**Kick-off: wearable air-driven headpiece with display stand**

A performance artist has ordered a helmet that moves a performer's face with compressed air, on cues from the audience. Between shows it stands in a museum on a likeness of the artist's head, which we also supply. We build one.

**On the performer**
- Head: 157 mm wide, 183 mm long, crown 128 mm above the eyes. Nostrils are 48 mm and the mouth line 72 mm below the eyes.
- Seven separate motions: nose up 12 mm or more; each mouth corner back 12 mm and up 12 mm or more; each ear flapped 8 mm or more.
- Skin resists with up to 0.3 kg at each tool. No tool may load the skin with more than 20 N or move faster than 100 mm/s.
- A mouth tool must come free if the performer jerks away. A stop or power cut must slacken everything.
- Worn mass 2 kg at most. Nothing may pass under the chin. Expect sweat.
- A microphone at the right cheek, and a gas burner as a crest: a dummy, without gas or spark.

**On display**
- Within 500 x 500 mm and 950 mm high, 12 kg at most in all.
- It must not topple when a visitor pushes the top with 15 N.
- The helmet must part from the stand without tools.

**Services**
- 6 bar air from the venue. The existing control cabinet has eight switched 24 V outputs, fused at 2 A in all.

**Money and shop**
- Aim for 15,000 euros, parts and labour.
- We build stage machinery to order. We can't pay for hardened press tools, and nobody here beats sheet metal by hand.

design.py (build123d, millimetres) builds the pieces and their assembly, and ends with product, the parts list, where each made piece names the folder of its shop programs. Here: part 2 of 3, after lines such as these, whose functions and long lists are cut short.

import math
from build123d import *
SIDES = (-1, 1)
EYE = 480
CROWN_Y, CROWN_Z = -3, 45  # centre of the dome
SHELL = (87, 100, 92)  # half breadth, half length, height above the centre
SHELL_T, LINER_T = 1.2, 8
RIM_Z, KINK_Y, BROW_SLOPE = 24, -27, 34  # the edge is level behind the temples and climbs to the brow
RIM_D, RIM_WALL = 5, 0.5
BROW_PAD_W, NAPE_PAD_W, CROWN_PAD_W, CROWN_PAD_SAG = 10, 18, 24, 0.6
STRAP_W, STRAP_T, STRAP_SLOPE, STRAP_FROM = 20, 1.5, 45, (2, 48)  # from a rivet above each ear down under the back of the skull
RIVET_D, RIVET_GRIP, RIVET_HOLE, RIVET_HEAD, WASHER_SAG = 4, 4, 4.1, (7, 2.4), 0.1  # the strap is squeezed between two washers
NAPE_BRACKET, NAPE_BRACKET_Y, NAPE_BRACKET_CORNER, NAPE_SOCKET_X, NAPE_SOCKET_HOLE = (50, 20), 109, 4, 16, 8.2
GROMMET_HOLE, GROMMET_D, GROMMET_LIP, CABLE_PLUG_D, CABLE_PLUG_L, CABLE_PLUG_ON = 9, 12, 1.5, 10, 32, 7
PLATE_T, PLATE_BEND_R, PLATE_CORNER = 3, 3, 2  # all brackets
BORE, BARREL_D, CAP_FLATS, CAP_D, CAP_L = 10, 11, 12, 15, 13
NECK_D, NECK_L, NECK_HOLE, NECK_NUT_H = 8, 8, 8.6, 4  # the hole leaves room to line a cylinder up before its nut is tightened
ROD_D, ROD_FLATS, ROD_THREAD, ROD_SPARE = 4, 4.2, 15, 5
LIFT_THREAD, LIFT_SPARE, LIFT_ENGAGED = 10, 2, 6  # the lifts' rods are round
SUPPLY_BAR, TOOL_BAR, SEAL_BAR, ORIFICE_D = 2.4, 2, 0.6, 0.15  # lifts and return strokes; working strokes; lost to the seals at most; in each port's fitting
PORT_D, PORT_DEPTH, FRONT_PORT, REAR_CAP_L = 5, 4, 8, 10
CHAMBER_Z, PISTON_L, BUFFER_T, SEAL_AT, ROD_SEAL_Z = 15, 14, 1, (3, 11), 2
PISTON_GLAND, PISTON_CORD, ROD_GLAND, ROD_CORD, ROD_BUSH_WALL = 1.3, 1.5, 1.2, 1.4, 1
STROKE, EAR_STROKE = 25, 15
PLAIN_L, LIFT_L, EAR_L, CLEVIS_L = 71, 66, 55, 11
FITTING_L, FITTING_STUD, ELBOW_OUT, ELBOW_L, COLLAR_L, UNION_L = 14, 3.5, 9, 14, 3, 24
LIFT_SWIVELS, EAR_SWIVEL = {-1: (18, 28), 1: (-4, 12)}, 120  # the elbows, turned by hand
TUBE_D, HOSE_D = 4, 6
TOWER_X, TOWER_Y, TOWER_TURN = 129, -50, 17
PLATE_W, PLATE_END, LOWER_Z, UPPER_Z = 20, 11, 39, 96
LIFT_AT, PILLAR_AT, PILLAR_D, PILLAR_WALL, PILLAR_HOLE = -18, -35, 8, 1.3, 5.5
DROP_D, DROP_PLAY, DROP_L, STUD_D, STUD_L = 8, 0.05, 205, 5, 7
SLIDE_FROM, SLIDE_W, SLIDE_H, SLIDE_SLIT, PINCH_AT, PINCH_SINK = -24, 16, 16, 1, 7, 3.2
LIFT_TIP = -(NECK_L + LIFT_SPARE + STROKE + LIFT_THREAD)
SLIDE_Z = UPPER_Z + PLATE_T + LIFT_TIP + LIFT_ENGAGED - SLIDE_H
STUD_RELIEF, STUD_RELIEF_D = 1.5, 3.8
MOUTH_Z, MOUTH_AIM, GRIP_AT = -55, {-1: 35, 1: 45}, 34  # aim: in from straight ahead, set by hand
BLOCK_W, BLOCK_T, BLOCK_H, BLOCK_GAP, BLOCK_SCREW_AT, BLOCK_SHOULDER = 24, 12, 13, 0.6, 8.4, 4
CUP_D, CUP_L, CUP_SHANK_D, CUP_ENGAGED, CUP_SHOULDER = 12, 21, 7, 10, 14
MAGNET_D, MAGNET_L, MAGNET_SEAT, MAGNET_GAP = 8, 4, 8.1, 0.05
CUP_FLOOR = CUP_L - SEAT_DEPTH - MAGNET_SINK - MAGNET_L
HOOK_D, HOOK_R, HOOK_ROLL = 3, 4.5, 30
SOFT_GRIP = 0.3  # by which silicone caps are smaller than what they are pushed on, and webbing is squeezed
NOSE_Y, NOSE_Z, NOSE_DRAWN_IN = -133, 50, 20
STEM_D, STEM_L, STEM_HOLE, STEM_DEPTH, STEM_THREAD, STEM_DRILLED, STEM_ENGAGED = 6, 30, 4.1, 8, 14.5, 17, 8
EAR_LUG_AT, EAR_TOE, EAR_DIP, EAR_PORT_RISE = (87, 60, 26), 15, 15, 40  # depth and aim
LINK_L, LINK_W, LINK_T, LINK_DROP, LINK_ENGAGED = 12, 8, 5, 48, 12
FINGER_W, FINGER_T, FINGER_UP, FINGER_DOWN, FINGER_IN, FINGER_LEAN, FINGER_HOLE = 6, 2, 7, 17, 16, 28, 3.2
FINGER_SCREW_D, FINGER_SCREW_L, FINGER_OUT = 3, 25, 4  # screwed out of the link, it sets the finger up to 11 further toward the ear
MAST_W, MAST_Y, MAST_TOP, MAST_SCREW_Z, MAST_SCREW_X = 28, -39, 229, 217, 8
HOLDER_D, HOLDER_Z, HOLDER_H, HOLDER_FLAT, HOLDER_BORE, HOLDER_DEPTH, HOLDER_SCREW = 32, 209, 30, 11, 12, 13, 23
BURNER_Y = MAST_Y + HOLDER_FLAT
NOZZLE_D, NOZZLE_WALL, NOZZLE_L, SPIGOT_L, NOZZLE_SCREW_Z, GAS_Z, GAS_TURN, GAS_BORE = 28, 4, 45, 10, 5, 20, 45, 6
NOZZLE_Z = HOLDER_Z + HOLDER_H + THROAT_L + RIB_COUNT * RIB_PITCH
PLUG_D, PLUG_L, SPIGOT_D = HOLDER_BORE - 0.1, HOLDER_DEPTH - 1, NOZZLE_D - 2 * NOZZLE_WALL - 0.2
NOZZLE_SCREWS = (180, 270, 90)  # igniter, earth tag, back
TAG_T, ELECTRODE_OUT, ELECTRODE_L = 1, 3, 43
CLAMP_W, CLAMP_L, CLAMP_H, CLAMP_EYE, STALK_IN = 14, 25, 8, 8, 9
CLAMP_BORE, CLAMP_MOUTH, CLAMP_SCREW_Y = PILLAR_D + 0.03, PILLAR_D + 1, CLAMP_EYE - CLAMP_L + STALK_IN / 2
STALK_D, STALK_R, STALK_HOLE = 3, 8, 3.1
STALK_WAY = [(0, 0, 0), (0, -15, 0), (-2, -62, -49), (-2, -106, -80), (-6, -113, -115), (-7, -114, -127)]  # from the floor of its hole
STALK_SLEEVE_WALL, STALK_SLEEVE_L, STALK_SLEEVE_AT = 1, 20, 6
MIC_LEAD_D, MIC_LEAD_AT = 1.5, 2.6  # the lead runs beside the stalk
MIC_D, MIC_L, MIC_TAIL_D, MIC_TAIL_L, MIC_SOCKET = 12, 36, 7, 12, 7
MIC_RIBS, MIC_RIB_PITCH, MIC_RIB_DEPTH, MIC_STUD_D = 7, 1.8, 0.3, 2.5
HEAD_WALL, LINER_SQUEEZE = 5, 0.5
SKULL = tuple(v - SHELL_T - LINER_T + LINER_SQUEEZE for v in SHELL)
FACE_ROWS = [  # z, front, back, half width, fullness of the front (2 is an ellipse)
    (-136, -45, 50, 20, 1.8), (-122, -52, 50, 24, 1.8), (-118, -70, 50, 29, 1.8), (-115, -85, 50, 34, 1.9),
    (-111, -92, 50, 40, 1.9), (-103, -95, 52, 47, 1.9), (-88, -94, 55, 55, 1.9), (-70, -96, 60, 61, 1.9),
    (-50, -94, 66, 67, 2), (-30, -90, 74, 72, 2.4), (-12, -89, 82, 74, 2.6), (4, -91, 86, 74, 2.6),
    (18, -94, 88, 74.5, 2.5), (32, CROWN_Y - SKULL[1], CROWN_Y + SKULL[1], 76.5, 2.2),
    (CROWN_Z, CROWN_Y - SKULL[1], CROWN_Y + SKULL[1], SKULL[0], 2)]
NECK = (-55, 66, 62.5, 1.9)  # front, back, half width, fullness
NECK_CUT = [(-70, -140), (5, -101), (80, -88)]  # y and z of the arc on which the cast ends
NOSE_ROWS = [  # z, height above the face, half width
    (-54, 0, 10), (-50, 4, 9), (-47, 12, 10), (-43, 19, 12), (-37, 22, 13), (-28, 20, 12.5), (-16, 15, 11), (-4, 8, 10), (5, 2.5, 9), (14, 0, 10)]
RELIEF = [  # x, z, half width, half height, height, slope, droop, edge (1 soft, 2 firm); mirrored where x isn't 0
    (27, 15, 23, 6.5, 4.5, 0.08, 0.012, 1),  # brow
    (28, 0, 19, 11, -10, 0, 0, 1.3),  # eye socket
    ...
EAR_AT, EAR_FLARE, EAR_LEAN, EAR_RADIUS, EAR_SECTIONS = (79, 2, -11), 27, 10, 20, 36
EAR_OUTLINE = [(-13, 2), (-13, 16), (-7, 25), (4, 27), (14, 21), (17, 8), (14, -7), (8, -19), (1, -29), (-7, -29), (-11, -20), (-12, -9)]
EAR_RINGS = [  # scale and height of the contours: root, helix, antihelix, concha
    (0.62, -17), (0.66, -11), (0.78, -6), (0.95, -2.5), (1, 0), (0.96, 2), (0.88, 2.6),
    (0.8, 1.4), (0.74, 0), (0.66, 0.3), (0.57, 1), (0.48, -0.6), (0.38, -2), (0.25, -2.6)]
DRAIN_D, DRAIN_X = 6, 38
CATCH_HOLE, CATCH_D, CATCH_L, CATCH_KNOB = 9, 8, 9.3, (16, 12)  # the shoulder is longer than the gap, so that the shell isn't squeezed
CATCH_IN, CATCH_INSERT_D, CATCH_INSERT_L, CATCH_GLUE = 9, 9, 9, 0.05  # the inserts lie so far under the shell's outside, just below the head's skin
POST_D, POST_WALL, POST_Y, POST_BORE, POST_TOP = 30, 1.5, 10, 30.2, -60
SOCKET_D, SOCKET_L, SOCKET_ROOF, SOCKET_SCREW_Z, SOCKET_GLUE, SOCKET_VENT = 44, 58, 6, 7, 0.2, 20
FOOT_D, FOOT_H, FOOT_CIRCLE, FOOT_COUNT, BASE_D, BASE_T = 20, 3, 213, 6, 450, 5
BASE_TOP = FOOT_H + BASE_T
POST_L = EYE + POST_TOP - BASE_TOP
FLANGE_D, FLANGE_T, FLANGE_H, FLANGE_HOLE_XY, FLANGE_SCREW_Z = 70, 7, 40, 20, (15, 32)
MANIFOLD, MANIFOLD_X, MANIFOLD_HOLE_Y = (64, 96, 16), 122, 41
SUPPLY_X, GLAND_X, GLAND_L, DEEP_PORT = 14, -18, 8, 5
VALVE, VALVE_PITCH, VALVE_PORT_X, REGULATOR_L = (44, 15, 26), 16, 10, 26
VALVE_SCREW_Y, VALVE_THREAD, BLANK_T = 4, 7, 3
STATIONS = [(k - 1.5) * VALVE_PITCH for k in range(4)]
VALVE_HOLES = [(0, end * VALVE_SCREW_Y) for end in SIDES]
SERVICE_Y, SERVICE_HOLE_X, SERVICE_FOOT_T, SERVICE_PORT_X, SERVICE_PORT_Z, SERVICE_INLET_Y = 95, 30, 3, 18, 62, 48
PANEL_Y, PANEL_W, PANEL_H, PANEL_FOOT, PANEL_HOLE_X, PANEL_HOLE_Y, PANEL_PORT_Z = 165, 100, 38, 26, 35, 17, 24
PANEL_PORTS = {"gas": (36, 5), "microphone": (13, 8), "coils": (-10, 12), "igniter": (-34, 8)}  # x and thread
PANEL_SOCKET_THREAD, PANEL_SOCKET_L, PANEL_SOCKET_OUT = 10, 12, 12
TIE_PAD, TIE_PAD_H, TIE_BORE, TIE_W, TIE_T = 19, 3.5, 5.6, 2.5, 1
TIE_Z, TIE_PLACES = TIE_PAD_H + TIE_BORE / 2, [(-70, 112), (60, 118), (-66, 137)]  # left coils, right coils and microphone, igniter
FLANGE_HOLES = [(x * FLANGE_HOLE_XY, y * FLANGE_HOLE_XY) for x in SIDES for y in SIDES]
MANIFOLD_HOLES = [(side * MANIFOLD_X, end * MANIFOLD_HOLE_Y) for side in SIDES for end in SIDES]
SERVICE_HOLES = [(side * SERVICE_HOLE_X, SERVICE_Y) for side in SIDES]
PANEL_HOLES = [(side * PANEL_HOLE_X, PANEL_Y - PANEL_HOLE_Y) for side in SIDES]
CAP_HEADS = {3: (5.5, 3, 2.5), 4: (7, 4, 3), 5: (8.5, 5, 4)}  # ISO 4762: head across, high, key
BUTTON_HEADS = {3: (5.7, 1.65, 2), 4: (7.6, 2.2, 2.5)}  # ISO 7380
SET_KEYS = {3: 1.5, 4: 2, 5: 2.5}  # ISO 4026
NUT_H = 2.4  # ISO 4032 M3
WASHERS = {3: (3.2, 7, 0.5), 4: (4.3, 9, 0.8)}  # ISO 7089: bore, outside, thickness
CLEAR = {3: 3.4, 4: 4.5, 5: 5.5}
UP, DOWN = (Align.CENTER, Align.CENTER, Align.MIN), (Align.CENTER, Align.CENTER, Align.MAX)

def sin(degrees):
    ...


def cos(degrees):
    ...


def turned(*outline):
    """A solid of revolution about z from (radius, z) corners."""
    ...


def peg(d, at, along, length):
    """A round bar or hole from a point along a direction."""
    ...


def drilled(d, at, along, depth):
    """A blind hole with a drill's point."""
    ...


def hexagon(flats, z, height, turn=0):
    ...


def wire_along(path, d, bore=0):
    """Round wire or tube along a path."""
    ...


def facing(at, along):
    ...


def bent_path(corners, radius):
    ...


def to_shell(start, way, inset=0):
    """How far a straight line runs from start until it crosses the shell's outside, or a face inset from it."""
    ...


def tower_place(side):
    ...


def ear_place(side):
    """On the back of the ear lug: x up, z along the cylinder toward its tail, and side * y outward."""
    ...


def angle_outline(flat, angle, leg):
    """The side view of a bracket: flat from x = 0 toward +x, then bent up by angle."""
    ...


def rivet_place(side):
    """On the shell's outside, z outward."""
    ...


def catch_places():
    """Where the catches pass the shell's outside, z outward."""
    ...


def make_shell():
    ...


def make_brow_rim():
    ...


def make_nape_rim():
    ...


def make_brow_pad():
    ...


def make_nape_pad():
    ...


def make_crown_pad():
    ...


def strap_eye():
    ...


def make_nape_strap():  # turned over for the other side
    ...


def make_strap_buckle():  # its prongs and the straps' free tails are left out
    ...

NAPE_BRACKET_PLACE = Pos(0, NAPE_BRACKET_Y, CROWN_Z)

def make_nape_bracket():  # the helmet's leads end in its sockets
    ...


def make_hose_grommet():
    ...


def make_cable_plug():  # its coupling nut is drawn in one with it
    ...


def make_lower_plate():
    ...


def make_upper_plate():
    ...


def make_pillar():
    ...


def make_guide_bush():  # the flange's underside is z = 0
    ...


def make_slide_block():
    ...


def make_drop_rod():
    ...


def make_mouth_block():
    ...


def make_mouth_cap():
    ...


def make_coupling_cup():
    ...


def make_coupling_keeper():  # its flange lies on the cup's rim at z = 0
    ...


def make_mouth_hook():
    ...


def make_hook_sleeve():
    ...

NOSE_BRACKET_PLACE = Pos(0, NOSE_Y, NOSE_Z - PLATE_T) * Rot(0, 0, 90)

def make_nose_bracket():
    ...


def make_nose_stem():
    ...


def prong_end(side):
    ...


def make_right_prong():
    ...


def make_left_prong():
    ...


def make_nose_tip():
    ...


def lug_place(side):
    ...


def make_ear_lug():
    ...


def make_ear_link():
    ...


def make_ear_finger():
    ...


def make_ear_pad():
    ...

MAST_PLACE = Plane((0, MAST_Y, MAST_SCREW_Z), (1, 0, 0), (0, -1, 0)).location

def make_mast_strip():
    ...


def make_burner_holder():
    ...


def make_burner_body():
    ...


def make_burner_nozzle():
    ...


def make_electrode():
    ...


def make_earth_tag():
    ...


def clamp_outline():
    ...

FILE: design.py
def make_stalk_clamp():
    with BuildPart() as part:
        extrude(clamp_outline(), amount=CLAMP_H)
        with Locations((0, 0, CLAMP_H)):
            CounterSinkHole(CLAMP_BORE / 2, CLAMP_MOUTH / 2, CLAMP_H, 90)
        add(drilled(STALK_HOLE, (0, CLAMP_EYE - CLAMP_L, CLAMP_H / 2), (0, 1, 0), STALK_IN), mode=Mode.SUBTRACT)
        add(peg(3, (0, 0, CLAMP_H / 2), (0, 1, 0), CLAMP_L), mode=Mode.SUBTRACT)
        add(peg(3, (-CLAMP_W / 2, CLAMP_SCREW_Y, CLAMP_H / 2), (1, 0, 0), CLAMP_W), mode=Mode.SUBTRACT)
    return part.part


def make_stalk():
    with BuildPart() as part:
        add(wire_along(bent_path(STALK_WAY, STALK_R), STALK_D))
    return part.part


def make_stalk_sleeve():
    with BuildPart() as part:
        with BuildSketch():
            for x, d in ((0, STALK_D), (MIC_LEAD_AT, MIC_LEAD_D)):
                with Locations((x, 0)):
                    Circle(d / 2 + STALK_SLEEVE_WALL)
            Circle((STALK_D - SOFT_GRIP) / 2, mode=Mode.SUBTRACT)
            with Locations((MIC_LEAD_AT, 0)):
                Circle(MIC_LEAD_D / 2, mode=Mode.SUBTRACT)
        extrude(amount=STALK_SLEEVE_L)
    return part.part


def make_microphone():
    r, tail = MIC_D / 2, MIC_TAIL_D / 2
    with BuildPart() as part:
        add(turned((0, 0), (STALK_HOLE / 2, 0), (STALK_HOLE / 2, -MIC_SOCKET), (tail, -MIC_SOCKET), (tail, MIC_TAIL_L - MIC_SOCKET), (r + 0.5, MIC_TAIL_L - MIC_SOCKET + 4),
                   (r + 0.5, MIC_TAIL_L), (r, MIC_TAIL_L + 0.5), (r, MIC_L - MIC_SOCKET - 1), (r - 1, MIC_L - MIC_SOCKET), (r - 2, MIC_L - MIC_SOCKET), (r - 2, MIC_L - MIC_SOCKET - 1), (0, MIC_L - MIC_SOCKET - 1)))
        for k in range(MIC_RIBS):
            z = MIC_L - MIC_SOCKET - 3 - k * MIC_RIB_PITCH
            add(turned((r - MIC_RIB_DEPTH, z), (r + MIC_RIB_DEPTH, z + MIC_RIB_PITCH / 2), (r + MIC_RIB_DEPTH, z - MIC_RIB_PITCH / 2)), mode=Mode.SUBTRACT)
        add(peg(MIC_STUD_D, (0, 0, MIC_TAIL_L - MIC_STUD_D / 2), (1, 1, 0), r + 1.2))
    return part.part


# ================================================================ air cylinders and fittings (bought)
def chamber_end(stroke):
    return CHAMBER_Z + 2 * BUFFER_T + PISTON_L + stroke


def rear_port(length):
    return length - REAR_CAP_L / 2


def cylinder_body(length, stroke, port_in_tail=False):
    """Barrel and caps. The mounting face is z = 0, the rod leaves toward -z, the ports look to +x."""
    neck, end = NECK_D / 2, chamber_end(stroke)
    seat, clear, gland = ROD_D / 2 + ROD_BUSH_WALL, ROD_D / 2 + 0.6, ROD_D / 2 + ROD_GLAND
    with BuildPart() as part:
        for z, height in ((0, CAP_L), (length - REAR_CAP_L, REAR_CAP_L)):
            with BuildPart() as cap:
                add(turned((0, z), (CAP_D / 2 - 0.8, z), (CAP_D / 2, z + 0.8), (CAP_D / 2, z + height - 0.8), (CAP_D / 2 - 0.8, z + height), (0, z + height)))
                Box(CAP_FLATS, CAP_FLATS, length, align=UP, mode=Mode.INTERSECT)
        add(turned((0, -NECK_L), (neck - 0.5, -NECK_L), (neck, 0.5 - NECK_L), (neck, 1), (BARREL_D / 2, 1), (BARREL_D / 2, length - 1), (0, length - 1)))
        add(turned((0, -NECK_L), (seat, -NECK_L), (seat, -2), (clear, -2), (clear, ROD_SEAL_Z - 1), (gland, ROD_SEAL_Z - 1), (gland, ROD_SEAL_Z + 1), (clear, ROD_SEAL_Z + 1), (clear, CHAMBER_Z),
                   (BORE / 2, CHAMBER_Z), (BORE / 2, end), (1, end), (1, rear_port(length) + 1), (0, rear_port(length) + 1)), mode=Mode.SUBTRACT)
        ports = [((CAP_FLATS / 2, 0, FRONT_PORT), (-1, 0, 0)), ((0, 0, length), (0, 0, -1)) if port_in_tail else ((CAP_FLATS / 2, 0, rear_port(length)), (-1, 0, 0))]
        for at, along in ports:
            add([peg(PORT_D, at, along, PORT_DEPTH), peg(1.6, at, along, CAP_FLATS / 2)], mode=Mode.SUBTRACT)
    return part.part


def make_plain_cylinder():
    with BuildPart() as part:
        add(cylinder_body(PLAIN_L, STROKE))
    return part.part


def make_lift_cylinder():
    with BuildPart() as part:
        add(cylinder_body(LIFT_L, STROKE))
        with BuildSketch(Plane.XZ):
            with Locations((0, LIFT_L + CLEVIS_L - 4)):
                Circle(4)
                Rectangle(8, CLEVIS_L - 4, align=(Align.CENTER, Align.MAX))
                Circle(1.6, mode=Mode.SUBTRACT)
        extrude(amount=5, both=True)
        with Locations((0, 0, LIFT_L + 2)):
            Box(CAP_D, 3.4, CLEVIS_L, align=UP, mode=Mode.SUBTRACT)
    return part.part


def make_ear_cylinder():
    with BuildPart() as part:
        add(cylinder_body(EAR_L, EAR_STROKE, port_in_tail=True))
    return part.part


def rod_tip(stroke):
    return -(NECK_L + ROD_SPARE + stroke + ROD_THREAD)


def hexagon_rod(z, height, play=0):
    return hexagon(ROD_FLATS + play, z, height, turn=30)  # a flat looks to the ports


def piston(tip, round_rod=False):
    """Piston and rod, drawn fully out in the cylinder's frame."""
    z, r, rod, gland = CHAMBER_Z + BUFFER_T, BORE / 2 - 0.04, ROD_D / 2, BORE / 2 - PISTON_GLAND
    with BuildPart() as part:
        add(turned((0, tip), (rod - 0.3, tip), (rod, tip + 0.3), (rod, z), (r, z), (r, z + PISTON_L), (0, z + PISTON_L)))
        if not round_rod:
            add(hexagon_rod(tip + ROD_THREAD, z - tip - ROD_THREAD))
        for at in SEAL_AT:
            add(turned((gland, z + at - 1), (BORE, z + at - 1), (BORE, z + at + 1), (gland, z + at + 1)), mode=Mode.SUBTRACT)
    return part.part


def make_piston():
    return piston(rod_tip(STROKE))


def make_lift_piston():
    return piston(LIFT_TIP, round_rod=True)


def make_ear_piston():
    return piston(rod_tip(EAR_STROKE))


def make_lift_rod_bush():
    with BuildPart() as part:
        Cylinder(ROD_D / 2 + ROD_BUSH_WALL, NECK_L - 2, align=UP)
        Hole(ROD_D / 2 + 0.02)
    return part.part


def make_hexagon_bush():
    with BuildPart() as part:
        Cylinder(ROD_D / 2 + ROD_BUSH_WALL, NECK_L - 2, align=UP)
        add(hexagon_rod(0, NECK_L, play=0.05), mode=Mode.SUBTRACT)
    return part.part


def make_piston_seal():
    with BuildPart() as part:
        Torus((BORE - PISTON_GLAND) / 2, PISTON_CORD / 2)
    return part.part


def make_lift_rod_seal():
    with BuildPart() as part:
        Torus((ROD_D + ROD_GLAND) / 2, ROD_CORD / 2)
    return part.part


def make_rod_seal():
    with BuildPart() as part:
        Cylinder((ROD_D + ROD_GLAND + ROD_CORD) / 2, ROD_CORD)
        add(hexagon_rod(-ROD_CORD, 2 * ROD_CORD, play=ROD_GLAND - ROD_CORD), mode=Mode.SUBTRACT)
    return part.part


def make_buffer():
    with BuildPart() as part:
        Cylinder(BORE / 2, BUFFER_T, align=UP)
        Hole(ROD_D / 2 + 0.7)
    return part.part


def orifice():
    """The restrictor in a fitting's stud."""
    return turned((ORIFICE_D / 2, -2), (1.5, -2), (1.5, -1), (ORIFICE_D / 2, -1))


def fitting(tube):  # the gasket that comes on each stud is left out
    """A straight push-in fitting with an M5 stud toward -z."""
    r, bore = tube / 2 + 2, tube / 2
    with BuildPart() as part:
        add(turned((0, -FITTING_STUD), (PORT_D / 2, -FITTING_STUD), (PORT_D / 2, 0), (r - 0.3, 0), (r - 0.3, 4), (r, 4), (r, FITTING_L), (0, FITTING_L)))
        add(hexagon(2 * r, 0.5, 3.5))
        add(turned((0, -FITTING_STUD), (1.2, -FITTING_STUD), (1.2, 3), (bore, 3), (bore, FITTING_L), (0, FITTING_L)), mode=Mode.SUBTRACT)
    return part.part


def elbow(tube):
    """A swivel elbow with an M5 stud toward -z; the tube leaves toward +x."""
    r = tube / 2 + 2
    with BuildPart() as part:
        add(turned((0, -FITTING_STUD), (PORT_D / 2, -FITTING_STUD), (PORT_D / 2, 0), (3.4, 0), (3.4, ELBOW_OUT), (0, ELBOW_OUT)))
        add(hexagon(7, 0.5, 3))
        with BuildPart():
            add(peg(2 * r, (-r, 0, ELBOW_OUT), (1, 0, 0), ELBOW_L + r))
            fillet(edges().filter_by(GeomType.CIRCLE).sort_by(Axis.X)[0], 2)
        add([peg(2.4, (0, 0, -FITTING_STUD), (0, 0, 1), ELBOW_OUT + FITTING_STUD), peg(tube, (-1.5, 0, ELBOW_OUT), (1, 0, 0), 2 * ELBOW_L)], mode=Mode.SUBTRACT)
    return part.part


def collar(tube):
    with BuildPart() as part:
        Cylinder(tube / 2 + 3, COLLAR_L, align=UP)
        fillet(part.edges().filter_by(GeomType.CIRCLE), 1)
        Hole(tube / 2)
    return part.part


def make_tube_fitting():
    with BuildPart() as part:
        add([fitting(TUBE_D), orifice()])
    return part.part


def make_valve_fitting():
    return fitting(TUBE_D)


def make_hose_fitting():
    return fitting(HOSE_D)


def make_tube_elbow():
    with BuildPart() as part:
        add([elbow(TUBE_D), orifice()])
    return part.part


def make_hose_elbow():
    return elbow(HOSE_D)


def make_release_collar():
    return collar(TUBE_D)


def make_tube_union():
    with BuildPart() as part:
        Cylinder(TUBE_D / 2 + 0.6, UNION_L)
        for side in SIDES:  # a nut on each tube, and two ribs between them
            add(hexagon(TUBE_D + 1.5, (side * 5 - 2) * UNION_L / 16, UNION_L / 4))
            with Locations((0, 0, side * UNION_L / 16)):
                Cylinder(TUBE_D / 2 + 1.3, UNION_L / 12)
        Hole(TUBE_D / 2)
    return part.part


# ================================================================ display head
def between(rows, z):
    """The values of a table of rows at z, on a smooth curve that never overshoots them."""
    z = min(max(z, rows[0][0]), rows[-1][0])
    k = min(max(i for i, row in enumerate(rows) if row[0] <= z), len(rows) - 2)
    step = rows[k + 1][0] - rows[k][0]
    t = (z - rows[k][0]) / step

    def slope(i, c):
        if not 0 < i < len(rows) - 1:
            return 0
        p, q = ((rows[j + 1][c] - rows[j][c]) / (rows[j + 1][0] - rows[j][0]) for j in (i - 1, i))
        return 2 * p * q / (p + q) if p * q > 0 else 0

    return [(1 + 2 * t) * (1 - t) ** 2 * rows[k][c] + t * t * (3 - 2 * t) * rows[k + 1][c] + step * t * (1 - t) * ((1 - t) * slope(k, c) - t * slope(k + 1, c))
            for c in range(1, len(rows[0]))]


def relief(x, z):
    """How far the features stand out from the plain face."""
    nose, nose_half = between(NOSE_ROWS, z)
    out = nose * math.exp(-abs(x / nose_half) ** 2.4)
    for x0, z0, half_x, half_z, height, slope, droop, edge in RELIEF:
        for dx in (x - x0, -x - x0) if x0 else (x,):
            dz = z - z0 - slope * dx + droop * dx * dx
            out += height * math.exp(-(((dx / half_x) ** 2 + (dz / half_z) ** 2) ** edge))
    return out


def closed_curve(points):
    return Face(Wire(Edge.make_spline(points, periodic=True, parameters=list(range(len(points) + 1)))))


def head_section(z, count, wall=0):
    """The head's outline at height z, or with a wall that of its hollow: face and neck blended, then the features."""
    face = between(FACE_ROWS, z - 2 * wall * min(max(-z / 80, 0), 1))
    crown = math.sqrt(1 - (max(z - CROWN_Z, 0) / (SKULL[2] - wall)) ** 2)
    half = []
    for k in range(count + 1):
        t = k / count
        angle = 180 * (t if wall else 0.3 * t + 0.7 * t ** 3)  # the points lie closest on the face
        across, ahead = sin(angle), cos(angle)
        radii = []
        for front, back, width, full in (face, NECK):
            depth, full = (CROWN_Y - front, full) if ahead > 0 else (back - CROWN_Y, 2)
            radii.append((abs(across / width) ** full + abs(ahead / depth) ** full) ** (-1 / full))
        r = (max(radii) + max(5 - abs(radii[0] - radii[1]), 0) ** 2 / 20 - wall) * crown
        features = 3 * (z < CROWN_Z) + 7 * math.exp(-(z / 25) ** 2) if wall else -relief(r * across, z)
        half.append((r * across, CROWN_Y - r * ahead + features * min(max(2 * ahead, 0), 1) ** 2, z))
    return closed_curve(half[::-1] + [(-x, y, z) for x, y, z in half[1:-1]])


def head_skin():
    bottom = FACE_ROWS[0][0]
    levels = [bottom + 1.5 * k for k in range(118)] + [CROWN_Z + SKULL[2] * sin(a) for a in (-3, -1, 2, 6, 11, 17, 24, 32, 40, 48, 56, 64, 72, 79, 85, 88)]
    return Solid.make_loft([head_section(z, 56).outer_wire() for z in levels])


def head_hollow():
    levels = [*range(FACE_ROWS[0][0], CROWN_Z, 9), *(CROWN_Z + (SKULL[2] - HEAD_WALL) * sin(a) for a in range(6, 85, 11))]
    return Solid.make_loft([head_section(z, 12, HEAD_WALL).outer_wire() for z in levels])


def right_ear():
    place = Pos(EAR_AT) * Rot(-EAR_LEAN, 0, 0) * Rot(0, 0, -EAR_FLARE) * Plane.YZ.location
    profile = Edge.make_spline([(size * EAR_RADIUS, height) for size, height in EAR_RINGS])
    rings = [(p.X / EAR_RADIUS, p.Y) for p in (profile @ (k / EAR_SECTIONS) for k in range(EAR_SECTIONS + 1))]
    return Solid.make_loft([(place * closed_curve([(u * size, v * size, height) for u, v in EAR_OUTLINE])).outer_wire() for size, height in rings])


def under_neck(rise=0):
    cut = [(y, z + rise) for y, z in NECK_CUT]
    with BuildPart() as part:
        with BuildSketch(Plane.YZ):
            with BuildLine():
                ThreePointArc(*cut)
                Polyline(cut[-1], (cut[-1][0], -160), (cut[0][0], -160), cut[0])
            make_face()
        extrude(amount=SHELL[0], both=True)
    return part.part


def make_display_head():
    roof = POST_TOP + SOCKET_ROOF
    ear = right_ear()
    catches, seat = [(place.position, -Plane(place).z_dir) for place in catch_places()], CATCH_IN + CATCH_INSERT_L
    with BuildPart(mode=Mode.PRIVATE) as room:
        add(head_hollow())
        add(under_neck(HEAD_WALL + 1), mode=Mode.SUBTRACT)
        add(peg(SOCKET_D + 2 * HEAD_WALL, (0, POST_Y, roof + HEAD_WALL), (0, 0, -1), 100), mode=Mode.SUBTRACT)  # boss for the socket
        add([peg(CATCH_INSERT_D + 2 * HEAD_WALL, at, along, seat + HEAD_WALL) for at, along in catches], mode=Mode.SUBTRACT)  # bosses for the catches
    with BuildPart() as part:
        add([head_skin(), ear, ear.mirror(Plane.YZ)], clean=False)
        add([under_neck(), room.part], mode=Mode.SUBTRACT, clean=False)
        add(peg(SOCKET_D + 2 * SOCKET_GLUE, (0, POST_Y, roof), (0, 0, -1), 100), mode=Mode.SUBTRACT, clean=False)
        add([peg(DRAIN_D, (side * DRAIN_X, POST_Y, -80), (0, 0, -1), 40) for side in SIDES], mode=Mode.SUBTRACT, clean=False)
        add([peg(CATCH_INSERT_D + 2 * CATCH_GLUE, at, along, seat) for at, along in catches], mode=Mode.SUBTRACT, clean=False)
    return part.part


# ================================================================ stand
def make_head_socket():
    r, bore, depth = SOCKET_D / 2, POST_BORE / 2, SOCKET_L - SOCKET_ROOF
    with BuildPart() as part:
        add(turned((bore + 1, 0), (r - 1, 0), (r, 1), (r, SOCKET_L - 1), (r - 1, SOCKET_L), (SOCKET_VENT / 2, SOCKET_L), (SOCKET_VENT / 2, depth), (bore, depth), (bore, 1)))
        add(peg(5, (0, 0, SOCKET_SCREW_Z), (0, 1, 0), SOCKET_D), mode=Mode.SUBTRACT)
    return part.part


def make_catch_insert():
    bore, r = STUD_D / 2, CATCH_INSERT_D / 2
    with BuildPart() as part:
        add(turned((bore, -CATCH_INSERT_L), (r, -CATCH_INSERT_L), (r, 0), (bore, 0)))
    return part.part


def make_catch_screw():  # its shoulder stands on the insert at z = 0; the knurl is left out
    r, stud, relief, knob, top = CATCH_D / 2, STUD_D / 2, STUD_RELIEF_D / 2, CATCH_KNOB[0] / 2, CATCH_L + CATCH_KNOB[1]
    with BuildPart() as part:
        add(turned((0, -STUD_L), (stud - 0.6, -STUD_L), (stud, 0.6 - STUD_L), (stud, -STUD_RELIEF), (relief, -STUD_RELIEF), (relief, 0), (r, 0), (r, CATCH_L),
                   (knob - 0.8, CATCH_L), (knob, CATCH_L + 0.8), (knob, top - 0.8), (knob - 0.8, top), (0, top)))
    return part.part


def make_post():
    with BuildPart() as part:
        Cylinder(POST_D / 2, POST_L, align=UP)
        Hole(POST_D / 2 - POST_WALL)
    return part.part


def make_foot_flange():
    r, boss, bore = FLANGE_D / 2, SOCKET_D / 2, POST_BORE / 2
    with BuildPart() as part:
        add(turned((bore, 0), (r - 0.5, 0), (r, 0.5), (r, FLANGE_T - 0.5), (r - 0.5, FLANGE_T), (boss, FLANGE_T), (boss, FLANGE_H - 1), (boss - 1, FLANGE_H), (bore + 1, FLANGE_H), (bore, FLANGE_H - 1)))
        with Locations(*FLANGE_HOLES):
            Hole(CLEAR[5] / 2)
        for z in FLANGE_SCREW_Z:
            add(peg(5, (0, 0, z), (0, 1, 0), SOCKET_D), mode=Mode.SUBTRACT)
    return part.part


def make_base_plate():
    with BuildPart() as part:
        Cylinder(BASE_D / 2, BASE_T, align=UP)
        with Locations(*FLANGE_HOLES):
            Hole(5 / 2)
        with Locations(*MANIFOLD_HOLES, *SERVICE_HOLES, *PANEL_HOLES):
            Hole(4 / 2)
    return part.part


def make_connector_panel():
    outer = PLATE_BEND_R + PLATE_T
    with BuildPart() as part:
        with BuildSketch(Plane.YZ.shift_origin((0, -PANEL_FOOT, 0))):
            add(angle_outline(PANEL_FOOT - outer, 90, PANEL_H - outer))
        extrude(amount=PANEL_W / 2, both=True)
        for side in SIDES:
            add(peg(CLEAR[4], (side * PANEL_HOLE_X, -PANEL_HOLE_Y, 0), (0, 0, 1), PLATE_T), mode=Mode.SUBTRACT)
        for x, thread in PANEL_PORTS.values():
            add(peg(thread, (x, 0, PANEL_PORT_Z), (0, -1, 0), PLATE_T), mode=Mode.SUBTRACT)
    return part.part


def panel_socket(thread):
    """A round socket that screws into the panel from outside (+z); its solder cups look to -z."""
    r = thread / 2
    with BuildPart() as part:
        add(turned((0, -PANEL_SOCKET_L), (r - 1, -PANEL_SOCKET_L), (r - 1, -PANEL_SOCKET_THREAD), (r, -PANEL_SOCKET_THREAD), (r, PANEL_SOCKET_OUT), (r - 1, PANEL_SOCKET_OUT), (r - 1, 5), (0, 5)))
        add(hexagon(thread + 3, 0, 3))
    return part.part


def make_coil_socket():
    return panel_socket(PANEL_PORTS["coils"][1])


def make_small_socket():
    return panel_socket(PANEL_PORTS["igniter"][1])


def make_tie_mount():
    with BuildPart() as part:
        Box(TIE_PAD, TIE_PAD, TIE_PAD_H, align=UP)
        fillet(part.edges().filter_by(Axis.Z), 2)
        with BuildSketch(Plane.YZ):
            with Locations((0, TIE_Z + 0.1)):
                Circle(TIE_BORE / 2 + TIE_T)
                Circle(TIE_BORE / 2, mode=Mode.SUBTRACT)
        extrude(amount=TIE_W / 2, both=True)
    return part.part


def make_manifold():
    wide, long, high = MANIFOLD
    with BuildPart() as part:
        Box(wide, long, high, align=UP)
        with Locations((0, -MANIFOLD_HOLE_Y), (0, MANIFOLD_HOLE_Y)):
            Hole(CLEAR[4] / 2)
        add([peg(3, (x, station + y, high), (0, 0, -1), VALVE_THREAD) for station in STATIONS for x, y in VALVE_HOLES], mode=Mode.SUBTRACT)
        add(peg(PORT_D, (SUPPLY_X, long / 2, high / 2), (0, -1, 0), DEEP_PORT), mode=Mode.SUBTRACT)  # supply port and gallery
        add(peg(4, (SUPPLY_X, long / 2, high / 2), (0, -1, 0), long - 8), mode=Mode.SUBTRACT)
        add(peg(10, (GLAND_X, long / 2, high / 2), (0, 1, 0), GLAND_L))  # gland of the coil cable
        for x in (-14, 24):  # silencers
            with Locations(Pos(x, -long / 2, high / 2) * Rot(90, 0, 0)):
                add([hexagon(9, 0, 3), turned((0, 3), (4, 3), (3, 14), (0, 14))])
    return part.part


def make_valve():
    long, wide, high = VALVE
    with BuildPart() as part:
        Box(long, wide, high, align=UP)
        with Locations((-long / 2, 0, 0)):
            Box(22, wide - 1, high - 4, align=(Align.MAX, Align.CENTER, Align.MIN))  # coil
        fillet(part.edges().filter_by(Axis.Y).group_by(Axis.Z)[-1], 2)
        with Locations(*VALVE_HOLES):
            Hole(CLEAR[3] / 2)
        for side in SIDES:
            add([peg(PORT_D, (side * VALVE_PORT_X, 0, high), (0, 0, -1), DEEP_PORT), peg(2.5, (side * VALVE_PORT_X, 0, high), (0, 0, -1), 15)], mode=Mode.SUBTRACT)
    return part.part


def make_blanking_plate():
    with BuildPart() as part:
        Box(VALVE[0], VALVE[1], BLANK_T, align=UP)
        with Locations(*VALVE_HOLES):
            Hole(CLEAR[3] / 2)
    return part.part


def make_branch_regulator():
    with BuildPart() as part:
        add(turned((0, -FITTING_STUD), (PORT_D / 2, -FITTING_STUD), (PORT_D / 2, 0), (4.5, 0), (4.5, REGULATOR_L - 3), (5, REGULATOR_L - 3), (5, REGULATOR_L), (0, REGULATOR_L)))
        add([peg(4, (0, 0, 9), (1, 0, 0), 9), peg(6, (9, 0, 9), (1, 0, 0), 3)])  # spring housing and knob
        add(turned((0, -FITTING_STUD), (1, -FITTING_STUD), (1, 14), (TUBE_D / 2, 14), (TUBE_D / 2, REGULATOR_L), (0, REGULATOR_L)), mode=Mode.SUBTRACT)
    return part.part


def make_service_unit():
    z = SERVICE_PORT_Z
    with BuildPart() as part:
        Box(2 * SERVICE_HOLE_X + 14, 24, SERVICE_FOOT_T, align=UP)
        with GridLocations(2 * SERVICE_HOLE_X, 0, 2, 1):
            Hole(CLEAR[4] / 2)
        add(turned((0, 1), (9, 1), (9, 8), (14, 16), (14, z), (12, z), (12, z + 20), (14, z + 20), (13, z + 38), (0, z + 38)))  # bowl and knob
        with Locations((0, 0, z)):
            Box(2 * SERVICE_PORT_X, 32, 26)
        with Locations((0, 25, z + 6)):
            Box(22, 18, 30)  # dump valve and its coil
        add([peg(27, (0, -16, z), (0, -1, 0), 10), peg(10, (0, SERVICE_INLET_Y, z), (0, -1, 0), 14)])  # gauge, inlet coupling
        add(peg(HOSE_D, (0, SERVICE_INLET_Y, z), (0, -1, 0), SERVICE_INLET_Y), mode=Mode.SUBTRACT)
        add(peg(4, (-SERVICE_PORT_X, 0, z), (1, 0, 0), 2 * SERVICE_PORT_X), mode=Mode.SUBTRACT)
        for side in SIDES:
            add(peg(PORT_D, (side * SERVICE_PORT_X, 0, z), (-side, 0, 0), DEEP_PORT), mode=Mode.SUBTRACT)
    return part.part


# ================================================================ standard parts
def shank(d, length):
    return [(0, -length), (0.38 * d, -length), (d / 2, 0.12 * d - length), (d / 2, 0)]


def cap_screw(d, length):
    head, high, key = CAP_HEADS[d]
    with BuildPart() as part:
        add(turned(*shank(d, length), (head / 2, 0), (head / 2, 0.9 * high), (0.45 * head, high), (0, high)))
        add(hexagon(key, 0.45 * high, high), mode=Mode.SUBTRACT)
    return part.part


def button_screw(d, length):
    head, high, key = BUTTON_HEADS[d]
    with BuildPart() as part:
        with BuildSketch(Plane.XZ):
            with BuildLine():
                Polyline((0.22 * head, high), (0, high), *shank(d, length), (head / 2, 0), (head / 2, 0.15 * high))
                RadiusArc((0.22 * head, high), (head / 2, 0.15 * high), 0.6 * head)
            make_face()
        revolve(axis=Axis.Z)
        add(hexagon(key, 0.4 * high, high), mode=Mode.SUBTRACT)
    return part.part


def set_screw(d, length):
    with BuildPart() as part:
        add(turned(*shank(d, length), (0, 0)))
        add(hexagon(SET_KEYS[d], -0.39 * length, length), mode=Mode.SUBTRACT)
    return part.part


def nut(d, flats, height):
    corner, bevel = flats / 2 / cos(30), 0.06 * flats
    with BuildPart() as part:
        add(hexagon(flats, 0, height))
        add(turned((d / 2, 0), (flats / 2 - 0.05, 0), (corner + 0.05, bevel), (corner + 0.05, height - bevel), (flats / 2 - 0.05, height), (d / 2, height)), mode=Mode.INTERSECT)
    return part.part


def washer(d):
    bore, outside, thickness = WASHERS[d]
    with BuildPart() as part:
        Cylinder(outside / 2, thickness, align=UP)
        Hole(bore / 2)
    return part.part


def make_strap_rivet():
    across, high = RIVET_HEAD
    with BuildPart() as part:
        with BuildSketch(Plane.XZ):
            with BuildLine():
                Polyline((across / 2, 0), (RIVET_D / 2, 0), (RIVET_D / 2, -RIVET_GRIP), (across / 2, -RIVET_GRIP))
                TangentArc((0, high), (across / 2, 0), tangent=(1, 0))
                TangentArc((0, -RIVET_GRIP - high), (across / 2, -RIVET_GRIP), tangent=(1, 0))
                Line((0, high), (0, -RIVET_GRIP - high))
            make_face()
        revolve(axis=Axis.Z)
    return part.part


def make_dome_nut():  # DIN 1587 M5
    with BuildPart() as part:
        add(nut(5, 8, 4))
        with Locations((0, 0, 4)):
            Cylinder(3.8, 2.2, align=UP)
        with Locations((0, 0, 6.2)):
            Sphere(3.8, arc_size1=0, align=UP)
        Cylinder(2.5, 6, align=UP, mode=Mode.SUBTRACT)
    return part.part


def make_magnet():
    with BuildPart() as part:
        Cylinder(MAGNET_D / 2, MAGNET_L, align=UP)
        chamfer(part.edges().filter_by(GeomType.CIRCLE), 0.15)
    return part.part


def make_rubber_foot():
    with BuildPart() as part:
        Cone(0.42 * FOOT_D, FOOT_D / 2, FOOT_H, align=DOWN)
    return part.part


# ================================================================ places
def along_leg(way, k, share=0):
    """A place on a straight of a bent wire: z along it, x as near to -x as can be."""
    leg = Vector(way[k + 1]) - Vector(way[k])
    return Plane(Vector(way[k]) + leg * share, leg.cross(leg.cross(Vector(1, 0, 0))), leg).location


def rim_place(way):
    """The middle of the shell's edge that leaves the kink along way: y inward, z up from the edge."""
    kink, way = Vector(0, KINK_Y, RIM_Z), Vector(way)
    up = Vector(0, -way.Z / way.Y, 1).normalized()
    return Plane(kink + way * to_shell(kink, way, SHELL_T / 2), (-way).cross(up), up).location


if __name__ == "__main__":
    FLIP, TO_X = Rot(180, 0, 0), Rot(0, 90, 0)
    head = Pos(0, 0, EYE)
    base = Pos(0, POST_Y, BASE_TOP)
    crown = head * Pos(0, CROWN_Y, CROWN_Z)
    brow, nape = head * rim_place((0, -cos(BROW_SLOPE), sin(BROW_SLOPE))), head * rim_place((0, 1, 0))
    buckle = head * Pos(0, *STRAP_FROM) * Rot(-STRAP_SLOPE, 0, 0) * Pos(0, strap_eye().Y, 0) * FLIP
    rivets = [head * rivet_place(side) for side in SIDES]
    spacer = SHELL_T + WASHER_SAG + WASHERS[RIVET_D][2]  # from the rivet's head to the strap
    nape_bracket = head * NAPE_BRACKET_PLACE
    nape_sockets = [nape_bracket * Pos(side * NAPE_SOCKET_X, 0, 0) * FLIP for side in SIDES]  # igniter, microphone
    plugs = [place * Pos(0, 0, PANEL_SOCKET_OUT - CABLE_PLUG_ON) for place in nape_sockets]
    socket = head * Pos(0, POST_Y, POST_TOP + SOCKET_ROOF - SOCKET_L)
    catches = [head * place * Pos(0, 0, -CATCH_IN) for place in catch_places()]  # on the inserts, z outward
    towers = [head * tower_place(side) for side in SIDES]
    slides = [tower * Pos(0, 0, SLIDE_Z) for tower in towers]
    # the split clamps: y up, z along the barrel toward its tail
    blocks = [head * Plane((side * TOWER_X, TOWER_Y, MOUTH_Z), (-cos(MOUTH_AIM[side]), side * sin(MOUTH_AIM[side]), 0), (side * sin(MOUTH_AIM[side]), cos(MOUTH_AIM[side]), 0)).location for side in SIDES]

    # cylinders in the order nose, mouths, lifts, ears; each on its mounting face
    nose = head * Pos(0, NOSE_Y, NOSE_Z)
    mouths = [block * Pos(0, 0, -GRIP_AT) * Rot(0, 0, -90) for block in blocks]
    lifts = [tower * Pos(LIFT_AT, 0, UPPER_Z + PLATE_T) * Rot(0, 0, side * 90) for side, tower in zip(SIDES, towers)]
    lugs = [head * ear_place(side) for side in SIDES]
    ears = [lug * Rot(0, 0, side * (90 - EAR_PORT_RISE)) for side, lug in zip(SIDES, lugs)]
    cylinders = [nose, *mouths, *lifts, *ears]
    strokes = [STROKE] * 5 + [EAR_STROKE] * 2
    pistons = [nose * Pos(0, 0, NOSE_DRAWN_IN), *cylinders[1:]]
    engaged = {0: STEM_ENGAGED, 1: CUP_ENGAGED, 2: CUP_ENGAGED, 5: LINK_ENGAGED, 6: LINK_ENGAGED}
    rod_ends = [pistons[k] * Pos(0, 0, rod_tip(strokes[k]) + depth) for k, depth in engaged.items()]  # where the tool bears on its lock nut

    stem = rod_ends[0] * Pos(0, 0, -STEM_L)
    cups = [end * FLIP * Rot(0, 0, -side * HOOK_ROLL) for side, end in zip(SIDES, rod_ends[1:3])]
    hooks = [cup * Pos(0, 0, CUP_L) for cup in cups]
    links = [lug * Pos(0, 0, rod_tip(EAR_STROKE) + LINK_ENGAGED - LINK_T) * Rot(0, 0, side * (90 + LINK_DROP)) for side, lug in zip(SIDES, lugs)]

    fingers = [link * Pos(LINK_L, 0, -FINGER_OUT - FINGER_T / 2) * Rot(0, 0, side * (FINGER_LEAN - 90 - LINK_DROP)) * Rot(90 - side * 90, 0, 0) for side, link in zip(SIDES, links)]

    burner = head * Pos(0, BURNER_Y, 0)
    on_nozzle = [burner * Rot(0, 0, turn) * Pos(NOZZLE_D / 2, 0, NOZZLE_Z + NOZZLE_SCREW_Z) * TO_X for turn in NOZZLE_SCREWS]
    earth_tag = on_nozzle[1] * Rot(0, 0, -70)
    gas_elbow = burner * Rot(0, 0, GAS_TURN) * Pos(NOZZLE_D / 2, 0, NOZZLE_Z + GAS_Z) * TO_X * Rot(0, 0, -8)
    clamp = towers[1] * Pos(PILLAR_AT, 0, LOWER_Z + PLATE_T)
    stalk = clamp * Pos(0, CLAMP_EYE - CLAMP_L + STALK_IN, CLAMP_H / 2)
    stalk_sleeve = stalk * along_leg(STALK_WAY, 2) * Pos(0, 0, STALK_SLEEVE_AT)
    microphone = stalk * along_leg(STALK_WAY, 4, 1)

    def port(cylinder, z):
        return cylinder * Pos(CAP_FLATS / 2, 0, z) * TO_X

    fittings = [port(c, z) for c in (nose, *mouths) for z in (FRONT_PORT, rear_port(PLAIN_L))] + [port(c, FRONT_PORT) for c in ears]
    elbows = [port(c, z) * Rot(0, 0, -side * swivel) for side, c in zip(SIDES, lifts) for z, swivel in zip((FRONT_PORT, rear_port(LIFT_L)), LIFT_SWIVELS[side])]
    elbows += [lug * Pos(0, 0, EAR_L) * Rot(0, 0, side * EAR_SWIVEL) for side, lug in zip(SIDES, lugs)]
    collars = [f * Pos(0, 0, FITTING_L) for f in fittings] + [e * Pos(ELBOW_L, 0, ELBOW_OUT) * TO_X for e in elbows]

    manifolds = [base * Pos(side * MANIFOLD_X, 0, 0) for side in SIDES]
    stations = [m * Pos(0, y, MANIFOLD[2]) for m in manifolds for y in STATIONS]  # nose (right only), mouth, lift, ear
    valve_ports = [s * Pos(end * VALVE_PORT_X, 0, VALVE[2]) * Rot(0, 0, 90 - 90 * end) for s in stations[1:] for end in SIDES]
    regulated = (0, 4, 6, 8, 12)  # the ports that work nose, mouths and ears
    unregulated = [k for k in range(len(valve_ports)) if k not in regulated]
    service = base * Pos(0, SERVICE_Y, 0)
    panel = base * Pos(0, PANEL_Y, 0)
    outlets = {name: panel * facing((x, 0, PANEL_PORT_Z), (0, 1, 0)) for name, (x, _) in PANEL_PORTS.items()}
    hose_fittings = [service * facing((side * SERVICE_PORT_X, 0, SERVICE_PORT_Z), (side, 0, 0)) for side in SIDES]
    hose_fittings += [m * facing((SUPPLY_X, MANIFOLD[1] / 2, MANIFOLD[2] / 2), (0, 1, 0)) for m in manifolds] + [outlets["gas"] * Pos(0, 0, -PLATE_T) * FLIP]

    # The hanging tubes: from which collar, on which body, to which valve port, and the points between. A union sits at the point whose number is given.
    # Those of the mouth units bow out low down, so that the lifts can rise
    hanging = [
        (0, "frame", 6, None, [(52, -132, 46), (80, -132, 21), (103, -131, -15), (119, -127, -58), (128, -118, -115), (134, -98, -205), (120, -40, -320)]),
        (1, "frame", 7, None, [(53, -132, 106), (78, -131, 82), (99, -129, 47), (114, -125, 1), (125, -118, -53), (134, -108, -117), (142, -88, -204), (137, -36, -320)]),
        (2, "left lift", 0, None, [(-113, -71, -121), (-108, -68, -168), (-99, -64, -205), (-76, -92, -256), (-74, -104, -305), (-116, -40, -350)]),
        (3, "left lift", 1, None, [(-153, -25, -120), (-161, -26, -162), (-167, -28, -200), (-196, -52, -248), (-196, -50, -298), (-132, -4, -338)]),
        (4, "right lift", 8, None, [(108, -69, -133), (106, -64, -201), (70, -88, -254), (52, -84, -305), (94, -26, -350)]),
        (5, "right lift", 9, None, [(153, -28, -125), (156, -30, -197), (194, -60, -252), (208, -60, -305), (152, -18, -350)]),
        (8, "frame", 2, 3, [(-128, -21, 60), (-136, -14, 12), (-137, -10, -35), (-135, -8, -78), (-130, -4, -130), (-122, 2, -197), (-126, 14, -310)]),
        (9, "frame", 3, 3, [(-132, -26, 112), (-145, -15, 60), (-152, -5, 10), (-154, 0, -24), (-155, 4, -73), (-151, 8, -197), (-134, 26, -280), (-115, 23, -345)]),
        (10, "frame", 10, 1, [(115, -26, 50), (113, -25, 14), (104, -20, -44), (91, -18, -103), (80, -10, -197), (98, 12, -310)]),
        (11, "frame", 11, 3, [(122, -18, 105), (119, -10, 50), (116, -6, -20), (113, -3, -80), (111, 1, -135), (111, 6, -197), (126, 16, -310)]),
        (6, "frame", 5, None, [(-133, 75, 46), (-153, 78, 20), (-161, 71, -16), (-172, 61, -83), (-180, 50, -193), (-150, 44, -285), (-117, 38, -350)]),
        (12, "frame", 4, 3, [(-104, 127, 18), (-120, 123, -15), (-130, 111, -70), (-134, 92, -158), (-131, 78, -215), (-134, 58, -320)]),
        (7, "frame", 13, 4, [(129, 75, 47), (153, 76, 25), (166, 71, -5), (185, 62, -58), (199, 52, -172), (188, 45, -240), (150, 37, -320)]),
        (13, "frame", 12, None, [(104, 127, 14), (120, 121, -35), (128, 110, -80), (126, 82, -187), (116, 44, -315)])]
    hanging = [(*ends, [Vector(x, y, z + EYE) for x, y, z in way]) for *ends, way in hanging]
    unions = [facing(way[k], way[k + 1] - way[k - 1]) for *_, k, way in hanging if k]

    bush, upper_plate, lower_plate, pillar, dome_nut = make_guide_bush(), make_upper_plate(), make_lower_plate(), make_pillar(), make_dome_nut()
    plain_cylinder, lift_cylinder, ear_cylinder, long_piston, ear_piston = make_plain_cylinder(), make_lift_cylinder(), make_ear_cylinder(), make_piston(), make_ear_piston()
    hexagon_bush, piston_seal, rod_seal, buffer, tie_mount = make_hexagon_bush(), make_piston_seal(), make_rod_seal(), make_buffer(), make_tie_mount()
    lift_piston, lift_rod_bush, lift_rod_seal, lift_rod_nut = make_lift_piston(), make_lift_rod_bush(), make_lift_rod_seal(), nut(ROD_D, 7, 3.2)
    nape_strap, strap_rivet, strap_washer, cable_plug, valve_fitting = make_nape_strap(), make_strap_rivet(), washer(RIVET_D), make_cable_plug(), make_valve_fitting()
    tube_fitting, tube_elbow, hose_fitting, release_collar, tube_union = make_tube_fitting(), make_tube_elbow(), make_hose_fitting(), make_release_collar(), make_tube_union()
    slide_block, drop_rod, mouth_block, mouth_cap = make_slide_block(), make_drop_rod(), make_mouth_block(), make_mouth_cap()
    cup, magnet, keeper, hook, sleeve, nose_tip = make_coupling_cup(), make_magnet(), make_coupling_keeper(), make_mouth_hook(), make_hook_sleeve(), make_nose_tip()
    ear_lug, ear_link, ear_finger, ear_pad = make_ear_lug(), make_ear_link(), make_ear_finger(), make_ear_pad()
    foot, manifold, valve, regulator, small_socket = make_rubber_foot(), make_manifold(), make_valve(), make_branch_regulator(), make_small_socket()
    catch_insert, catch_screw = make_catch_insert(), make_catch_screw()
    neck_nut, rod_nut, finger_nut, pillar_screw, pinch_screw = nut(NECK_D, 13, NECK_NUT_H), nut(ROD_D, 7, 2), nut(FINGER_SCREW_D, 5.5, NUT_H), cap_screw(5, 65), cap_screw(3, 12)
    block_screw, short_screw, mast_washer, finger_screw = button_screw(3, 20), button_screw(3, 10), washer(3), button_screw(FINGER_SCREW_D, FINGER_SCREW_L)
    valve_screw, blanking_screw = cap_screw(3, 30), cap_screw(3, 8)
    flange_screw, manifold_screw, base_screw, post_screw = cap_screw(5, 12), cap_screw(4, 20), cap_screw(4, 8), set_screw(5, 6)

    assembly = Compound(children=[
        Pos(0, POST_Y, FOOT_H) * make_base_plate(),  # Base plate-1
        *[Pos(FOOT_CIRCLE * cos(a), POST_Y + FOOT_CIRCLE * sin(a), FOOT_H) * foot for a in range(30, 360, 360 // FOOT_COUNT)],  # Rubber foot
        base * make_foot_flange(),  # Foot flange-1
        *[base * Pos(x, y, FLANGE_T) * flange_screw for x, y in FLANGE_HOLES],  # Flange screw
        base * make_post(),  # Post-1
        *[place * facing((0, POST_D / 2 + 6, z), (0, 1, 0)) * post_screw for place, z in [*((base, z) for z in FLANGE_SCREW_Z), (socket, SOCKET_SCREW_Z)]],  # Post screw
        socket * make_head_socket(),  # Head socket-1
        head * make_display_head(),  # Display head-1
        *[place * catch_insert for place in catches],  # Catch insert
        *[place * catch_screw for place in catches],  # Catch screw
        *[place * manifold for place in manifolds],  # Manifold
        *[place * valve for place in stations[1:]],  # Valve
        stations[0] * make_blanking_plate(),  # Blanking plate-1
        *[place * Pos(x, y, VALVE[2]) * valve_screw for place in stations[1:] for x, y in VALVE_HOLES],  # Valve screw
        *[stations[0] * Pos(x, y, BLANK_T) * blanking_screw for x, y in VALVE_HOLES],  # Blanking screw
        *[valve_ports[k] * regulator for k in regulated],  # Branch regulator
        *[valve_ports[k] * valve_fitting for k in unregulated],  # Valve fitting
        *[base * Pos(x, y, MANIFOLD[2]) * manifold_screw for x, y in MANIFOLD_HOLES],  # Manifold screw
        service * make_service_unit(),  # Service unit-1
        panel * make_connector_panel(),  # Connector panel-1
        *[base * Pos(x, y, PLATE_T) * base_screw for x, y in SERVICE_HOLES + PANEL_HOLES],  # Base screw
        outlets["coils"] * make_coil_socket(),  # Coil socket-1
        *[outlets[name] * small_socket for name in ("microphone", "igniter")],  # Small socket
        outlets["coils"] * Pos(0, 0, -PLATE_T) * FLIP * nut(12, 18, 6),  # Coil socket nut-1
        *[place * Pos(0, 0, -PLATE_T) * FLIP * neck_nut for place in (outlets["microphone"], outlets["igniter"], *nape_sockets)],  # Small socket nut
        *[base * Pos(x, y, 0) * tie_mount for x, y in TIE_PLACES],  # Tie mount
        *[place * hose_fitting for place in hose_fittings],  # Hose fitting
        crown * make_shell(),  # Shell-1
        brow * Pos(0, 0, -RIM_D / 2) * make_brow_rim(),  # Brow rim-1
        nape * Pos(0, 0, -RIM_D / 2) * make_nape_rim(),  # Nape rim-1
        brow * Pos(0, SHELL_T / 2, 0) * make_brow_pad(),  # Brow pad-1
        nape * Pos(0, SHELL_T / 2, 0) * make_nape_pad(),  # Nape pad-1
        crown * Pos(0, -CROWN_PAD_W / 2, SHELL[2] - SHELL_T - CROWN_PAD_SAG) * Rot(-90, 0, 0) * make_crown_pad(),  # Crown pad-1
        *[buckle * Rot(0, 90 - side * 90, 0) * nape_strap for side in SIDES],  # Nape strap
        buckle * make_strap_buckle(),  # Strap buckle-1
        *[place * strap_rivet for place in rivets],  # Strap rivet
        *[place * Pos(0, 0, -depth) * strap_washer for place in rivets for depth in (spacer, RIVET_GRIP)],  # Strap washer
        nape_bracket * make_nape_bracket(),  # Nape bracket-1
        nape_bracket * make_hose_grommet(),  # Hose grommet-1
        *[place * small_socket for place in nape_sockets],  # Nape socket
        *[place * cable_plug for place in plugs],  # Cable plug
        *[tower * Pos(0, 0, LOWER_Z) * lower_plate for tower in towers],  # Lower plate
        *[tower * Pos(0, 0, UPPER_Z) * upper_plate for tower in towers],  # Upper plate
        *[tower * Pos(0, 0, z + PLATE_T) * bush for tower in towers for z in (LOWER_Z, UPPER_Z)],  # Guide bush
        *[tower * Pos(PILLAR_AT, 0, LOWER_Z + PLATE_T) * pillar for tower in towers],  # Pillar
        *[tower * Pos(PILLAR_AT, 0, UPPER_Z + PLATE_T) * pillar_screw for tower in towers],  # Pillar screw
        *[tower * Pos(PILLAR_AT, 0, LOWER_Z) * FLIP * dome_nut for tower in towers],  # Dome nut
        *[place * slide_block for place in slides],  # Slide block
        *[place * facing((PINCH_AT, SLIDE_W / 2 - PINCH_SINK, SLIDE_H / 2), (0, 1, 0)) * pinch_screw for place in slides],  # Pinch screw
        *[tower * Pos(0, 0, MOUTH_Z + BLOCK_H) * drop_rod for tower in towers],  # Drop rod
        *[place * mouth_block for place in blocks],  # Mouth block
        *[place * FLIP * mouth_cap for place in blocks],  # Mouth cap
        *[place * facing((end * BLOCK_SCREW_AT, -BLOCK_H, 0), (0, -1, 0)) * block_screw for place in blocks for end in SIDES],  # Block screw
        nose * plain_cylinder,  # Nose cylinder-1
        *[place * plain_cylinder for place in mouths],  # Mouth cylinder
        *[place * lift_cylinder for place in lifts],  # Lift cylinder
        *[place * ear_cylinder for place in ears],  # Ear cylinder
        *[place * long_piston for place in pistons[:3]],  # Piston
        *[place * ear_piston for place in pistons[5:]],  # Ear piston
        *[place * Pos(0, 0, -NECK_L) * hexagon_bush for place in cylinders[:3]],  # Rod bush
        *[place * Pos(0, 0, ROD_SEAL_Z) * rod_seal for place in cylinders[:3]],  # Rod seal
        *[place * Pos(0, 0, CHAMBER_Z + BUFFER_T + z) * piston_seal for place in pistons[:3] for z in SEAL_AT],  # Piston seal
        *[place * Pos(0, 0, z) * buffer for place in cylinders[:3] for z in (CHAMBER_Z, chamber_end(STROKE) - BUFFER_T)],  # Buffer
        *[place * Pos(0, 0, -NECK_L) * hexagon_bush for place in ears],  # Hexagon bush
        *[place * Pos(0, 0, ROD_SEAL_Z) * rod_seal for place in ears],  # Ear rod seal
        *[place * Pos(0, 0, CHAMBER_Z + BUFFER_T + z) * piston_seal for place in ears for z in SEAL_AT],  # Ear piston seal
        *[place * Pos(0, 0, z) * buffer for place in ears for z in (CHAMBER_Z, chamber_end(EAR_STROKE) - BUFFER_T)],  # Ear buffer
        *[place * lift_piston for place in lifts],  # Lift piston
        *[place * Pos(0, 0, -NECK_L) * lift_rod_bush for place in lifts],  # Lift rod bush
        *[place * Pos(0, 0, ROD_SEAL_Z) * lift_rod_seal for place in lifts],  # Lift rod seal
        *[place * Pos(0, 0, CHAMBER_Z + BUFFER_T + z) * piston_seal for place in lifts for z in SEAL_AT],  # Lift piston seal
        *[place * Pos(0, 0, z) * buffer for place in lifts for z in (CHAMBER_Z, chamber_end(STROKE) - BUFFER_T)],  # Lift buffer
        *[place * Pos(0, 0, LIFT_TIP + LIFT_ENGAGED) * lift_rod_nut for place in lifts],  # Lift rod nut
        *[place * Pos(0, 0, -PLATE_T - NECK_NUT_H) * neck_nut for place in (nose, *lifts, *ears)],  # Neck nut
        *[place * rod_nut for place in rod_ends],  # Rod nut
        *[place * tube_fitting for place in fittings],  # Tube fitting
        *[place * tube_elbow for place in elbows],  # Tube elbow
        *[place * release_collar for place in collars],  # Release collar
        *[place * tube_union for place in unions],  # Tube union
        *[place * cup for place in cups],  # Coupling cup
        *[place * Pos(0, 0, CUP_FLOOR) * magnet for place in cups],  # Magnet
        *[place * keeper for place in hooks],  # Coupling keeper
        *[place * hook for place in hooks],  # Mouth hook
        *[place * sleeve for place in hooks],  # Hook sleeve
        head * NOSE_BRACKET_PLACE * make_nose_bracket(),  # Nose bracket-1
        stem * make_nose_stem(),  # Nose stem-1
        stem * make_left_prong(),  # Left prong-1
        stem * make_right_prong(),  # Right prong-1
        *[stem * prong_end(side) * nose_tip for side in SIDES],  # Nose tip
        *[head * lug_place(side) * ear_lug for side in SIDES],  # Ear lug
        *[place * ear_link for place in links],  # Ear link
        *[place * ear_finger for place in fingers],  # Ear finger
        *[place * Pos(FINGER_W / 2 - FINGER_DOWN, -FINGER_IN, 0) * ear_pad for place in fingers],  # Ear pad
        *[place * Pos(LINK_L, 0, -FINGER_OUT - FINGER_T) * FLIP * finger_screw for place in links],  # Finger screw
        *[place * Pos(LINK_L, 0, z) * finger_nut for place in links for z in (-FINGER_OUT, LINK_T)],  # Finger nut
        head * MAST_PLACE * make_mast_strip(),  # Mast strip-1
        burner * Pos(0, 0, HOLDER_Z) * make_burner_holder(),  # Burner holder-1
        burner * Pos(0, 0, HOLDER_Z + HOLDER_H) * make_burner_body(),  # Burner body-1
        burner * Pos(0, 0, NOZZLE_Z) * make_burner_nozzle(),  # Burner nozzle-1
        burner * facing((PLUG_D / 2 + 12, 0, HOLDER_Z + HOLDER_SCREW), (1, 0, 0)) * cap_screw(4, 12),  # Burner screw-1
        *[head * MAST_PLACE * Pos(side * MAST_SCREW_X, 0, PLATE_T) * mast_washer for side in SIDES],  # Mast washer
        *[head * MAST_PLACE * Pos(side * MAST_SCREW_X, 0, PLATE_T + WASHERS[3][2]) * short_screw for side in SIDES],  # Mast screw
        *[place * Pos(0, 0, under) * short_screw for place, under in zip(on_nozzle, (TAG_T, TAG_T, 0))],  # Nozzle screw
        on_nozzle[0] * make_electrode(),  # Electrode-1
        earth_tag * make_earth_tag(),  # Earth tag-1
        gas_elbow * make_hose_elbow(),  # Hose elbow-1
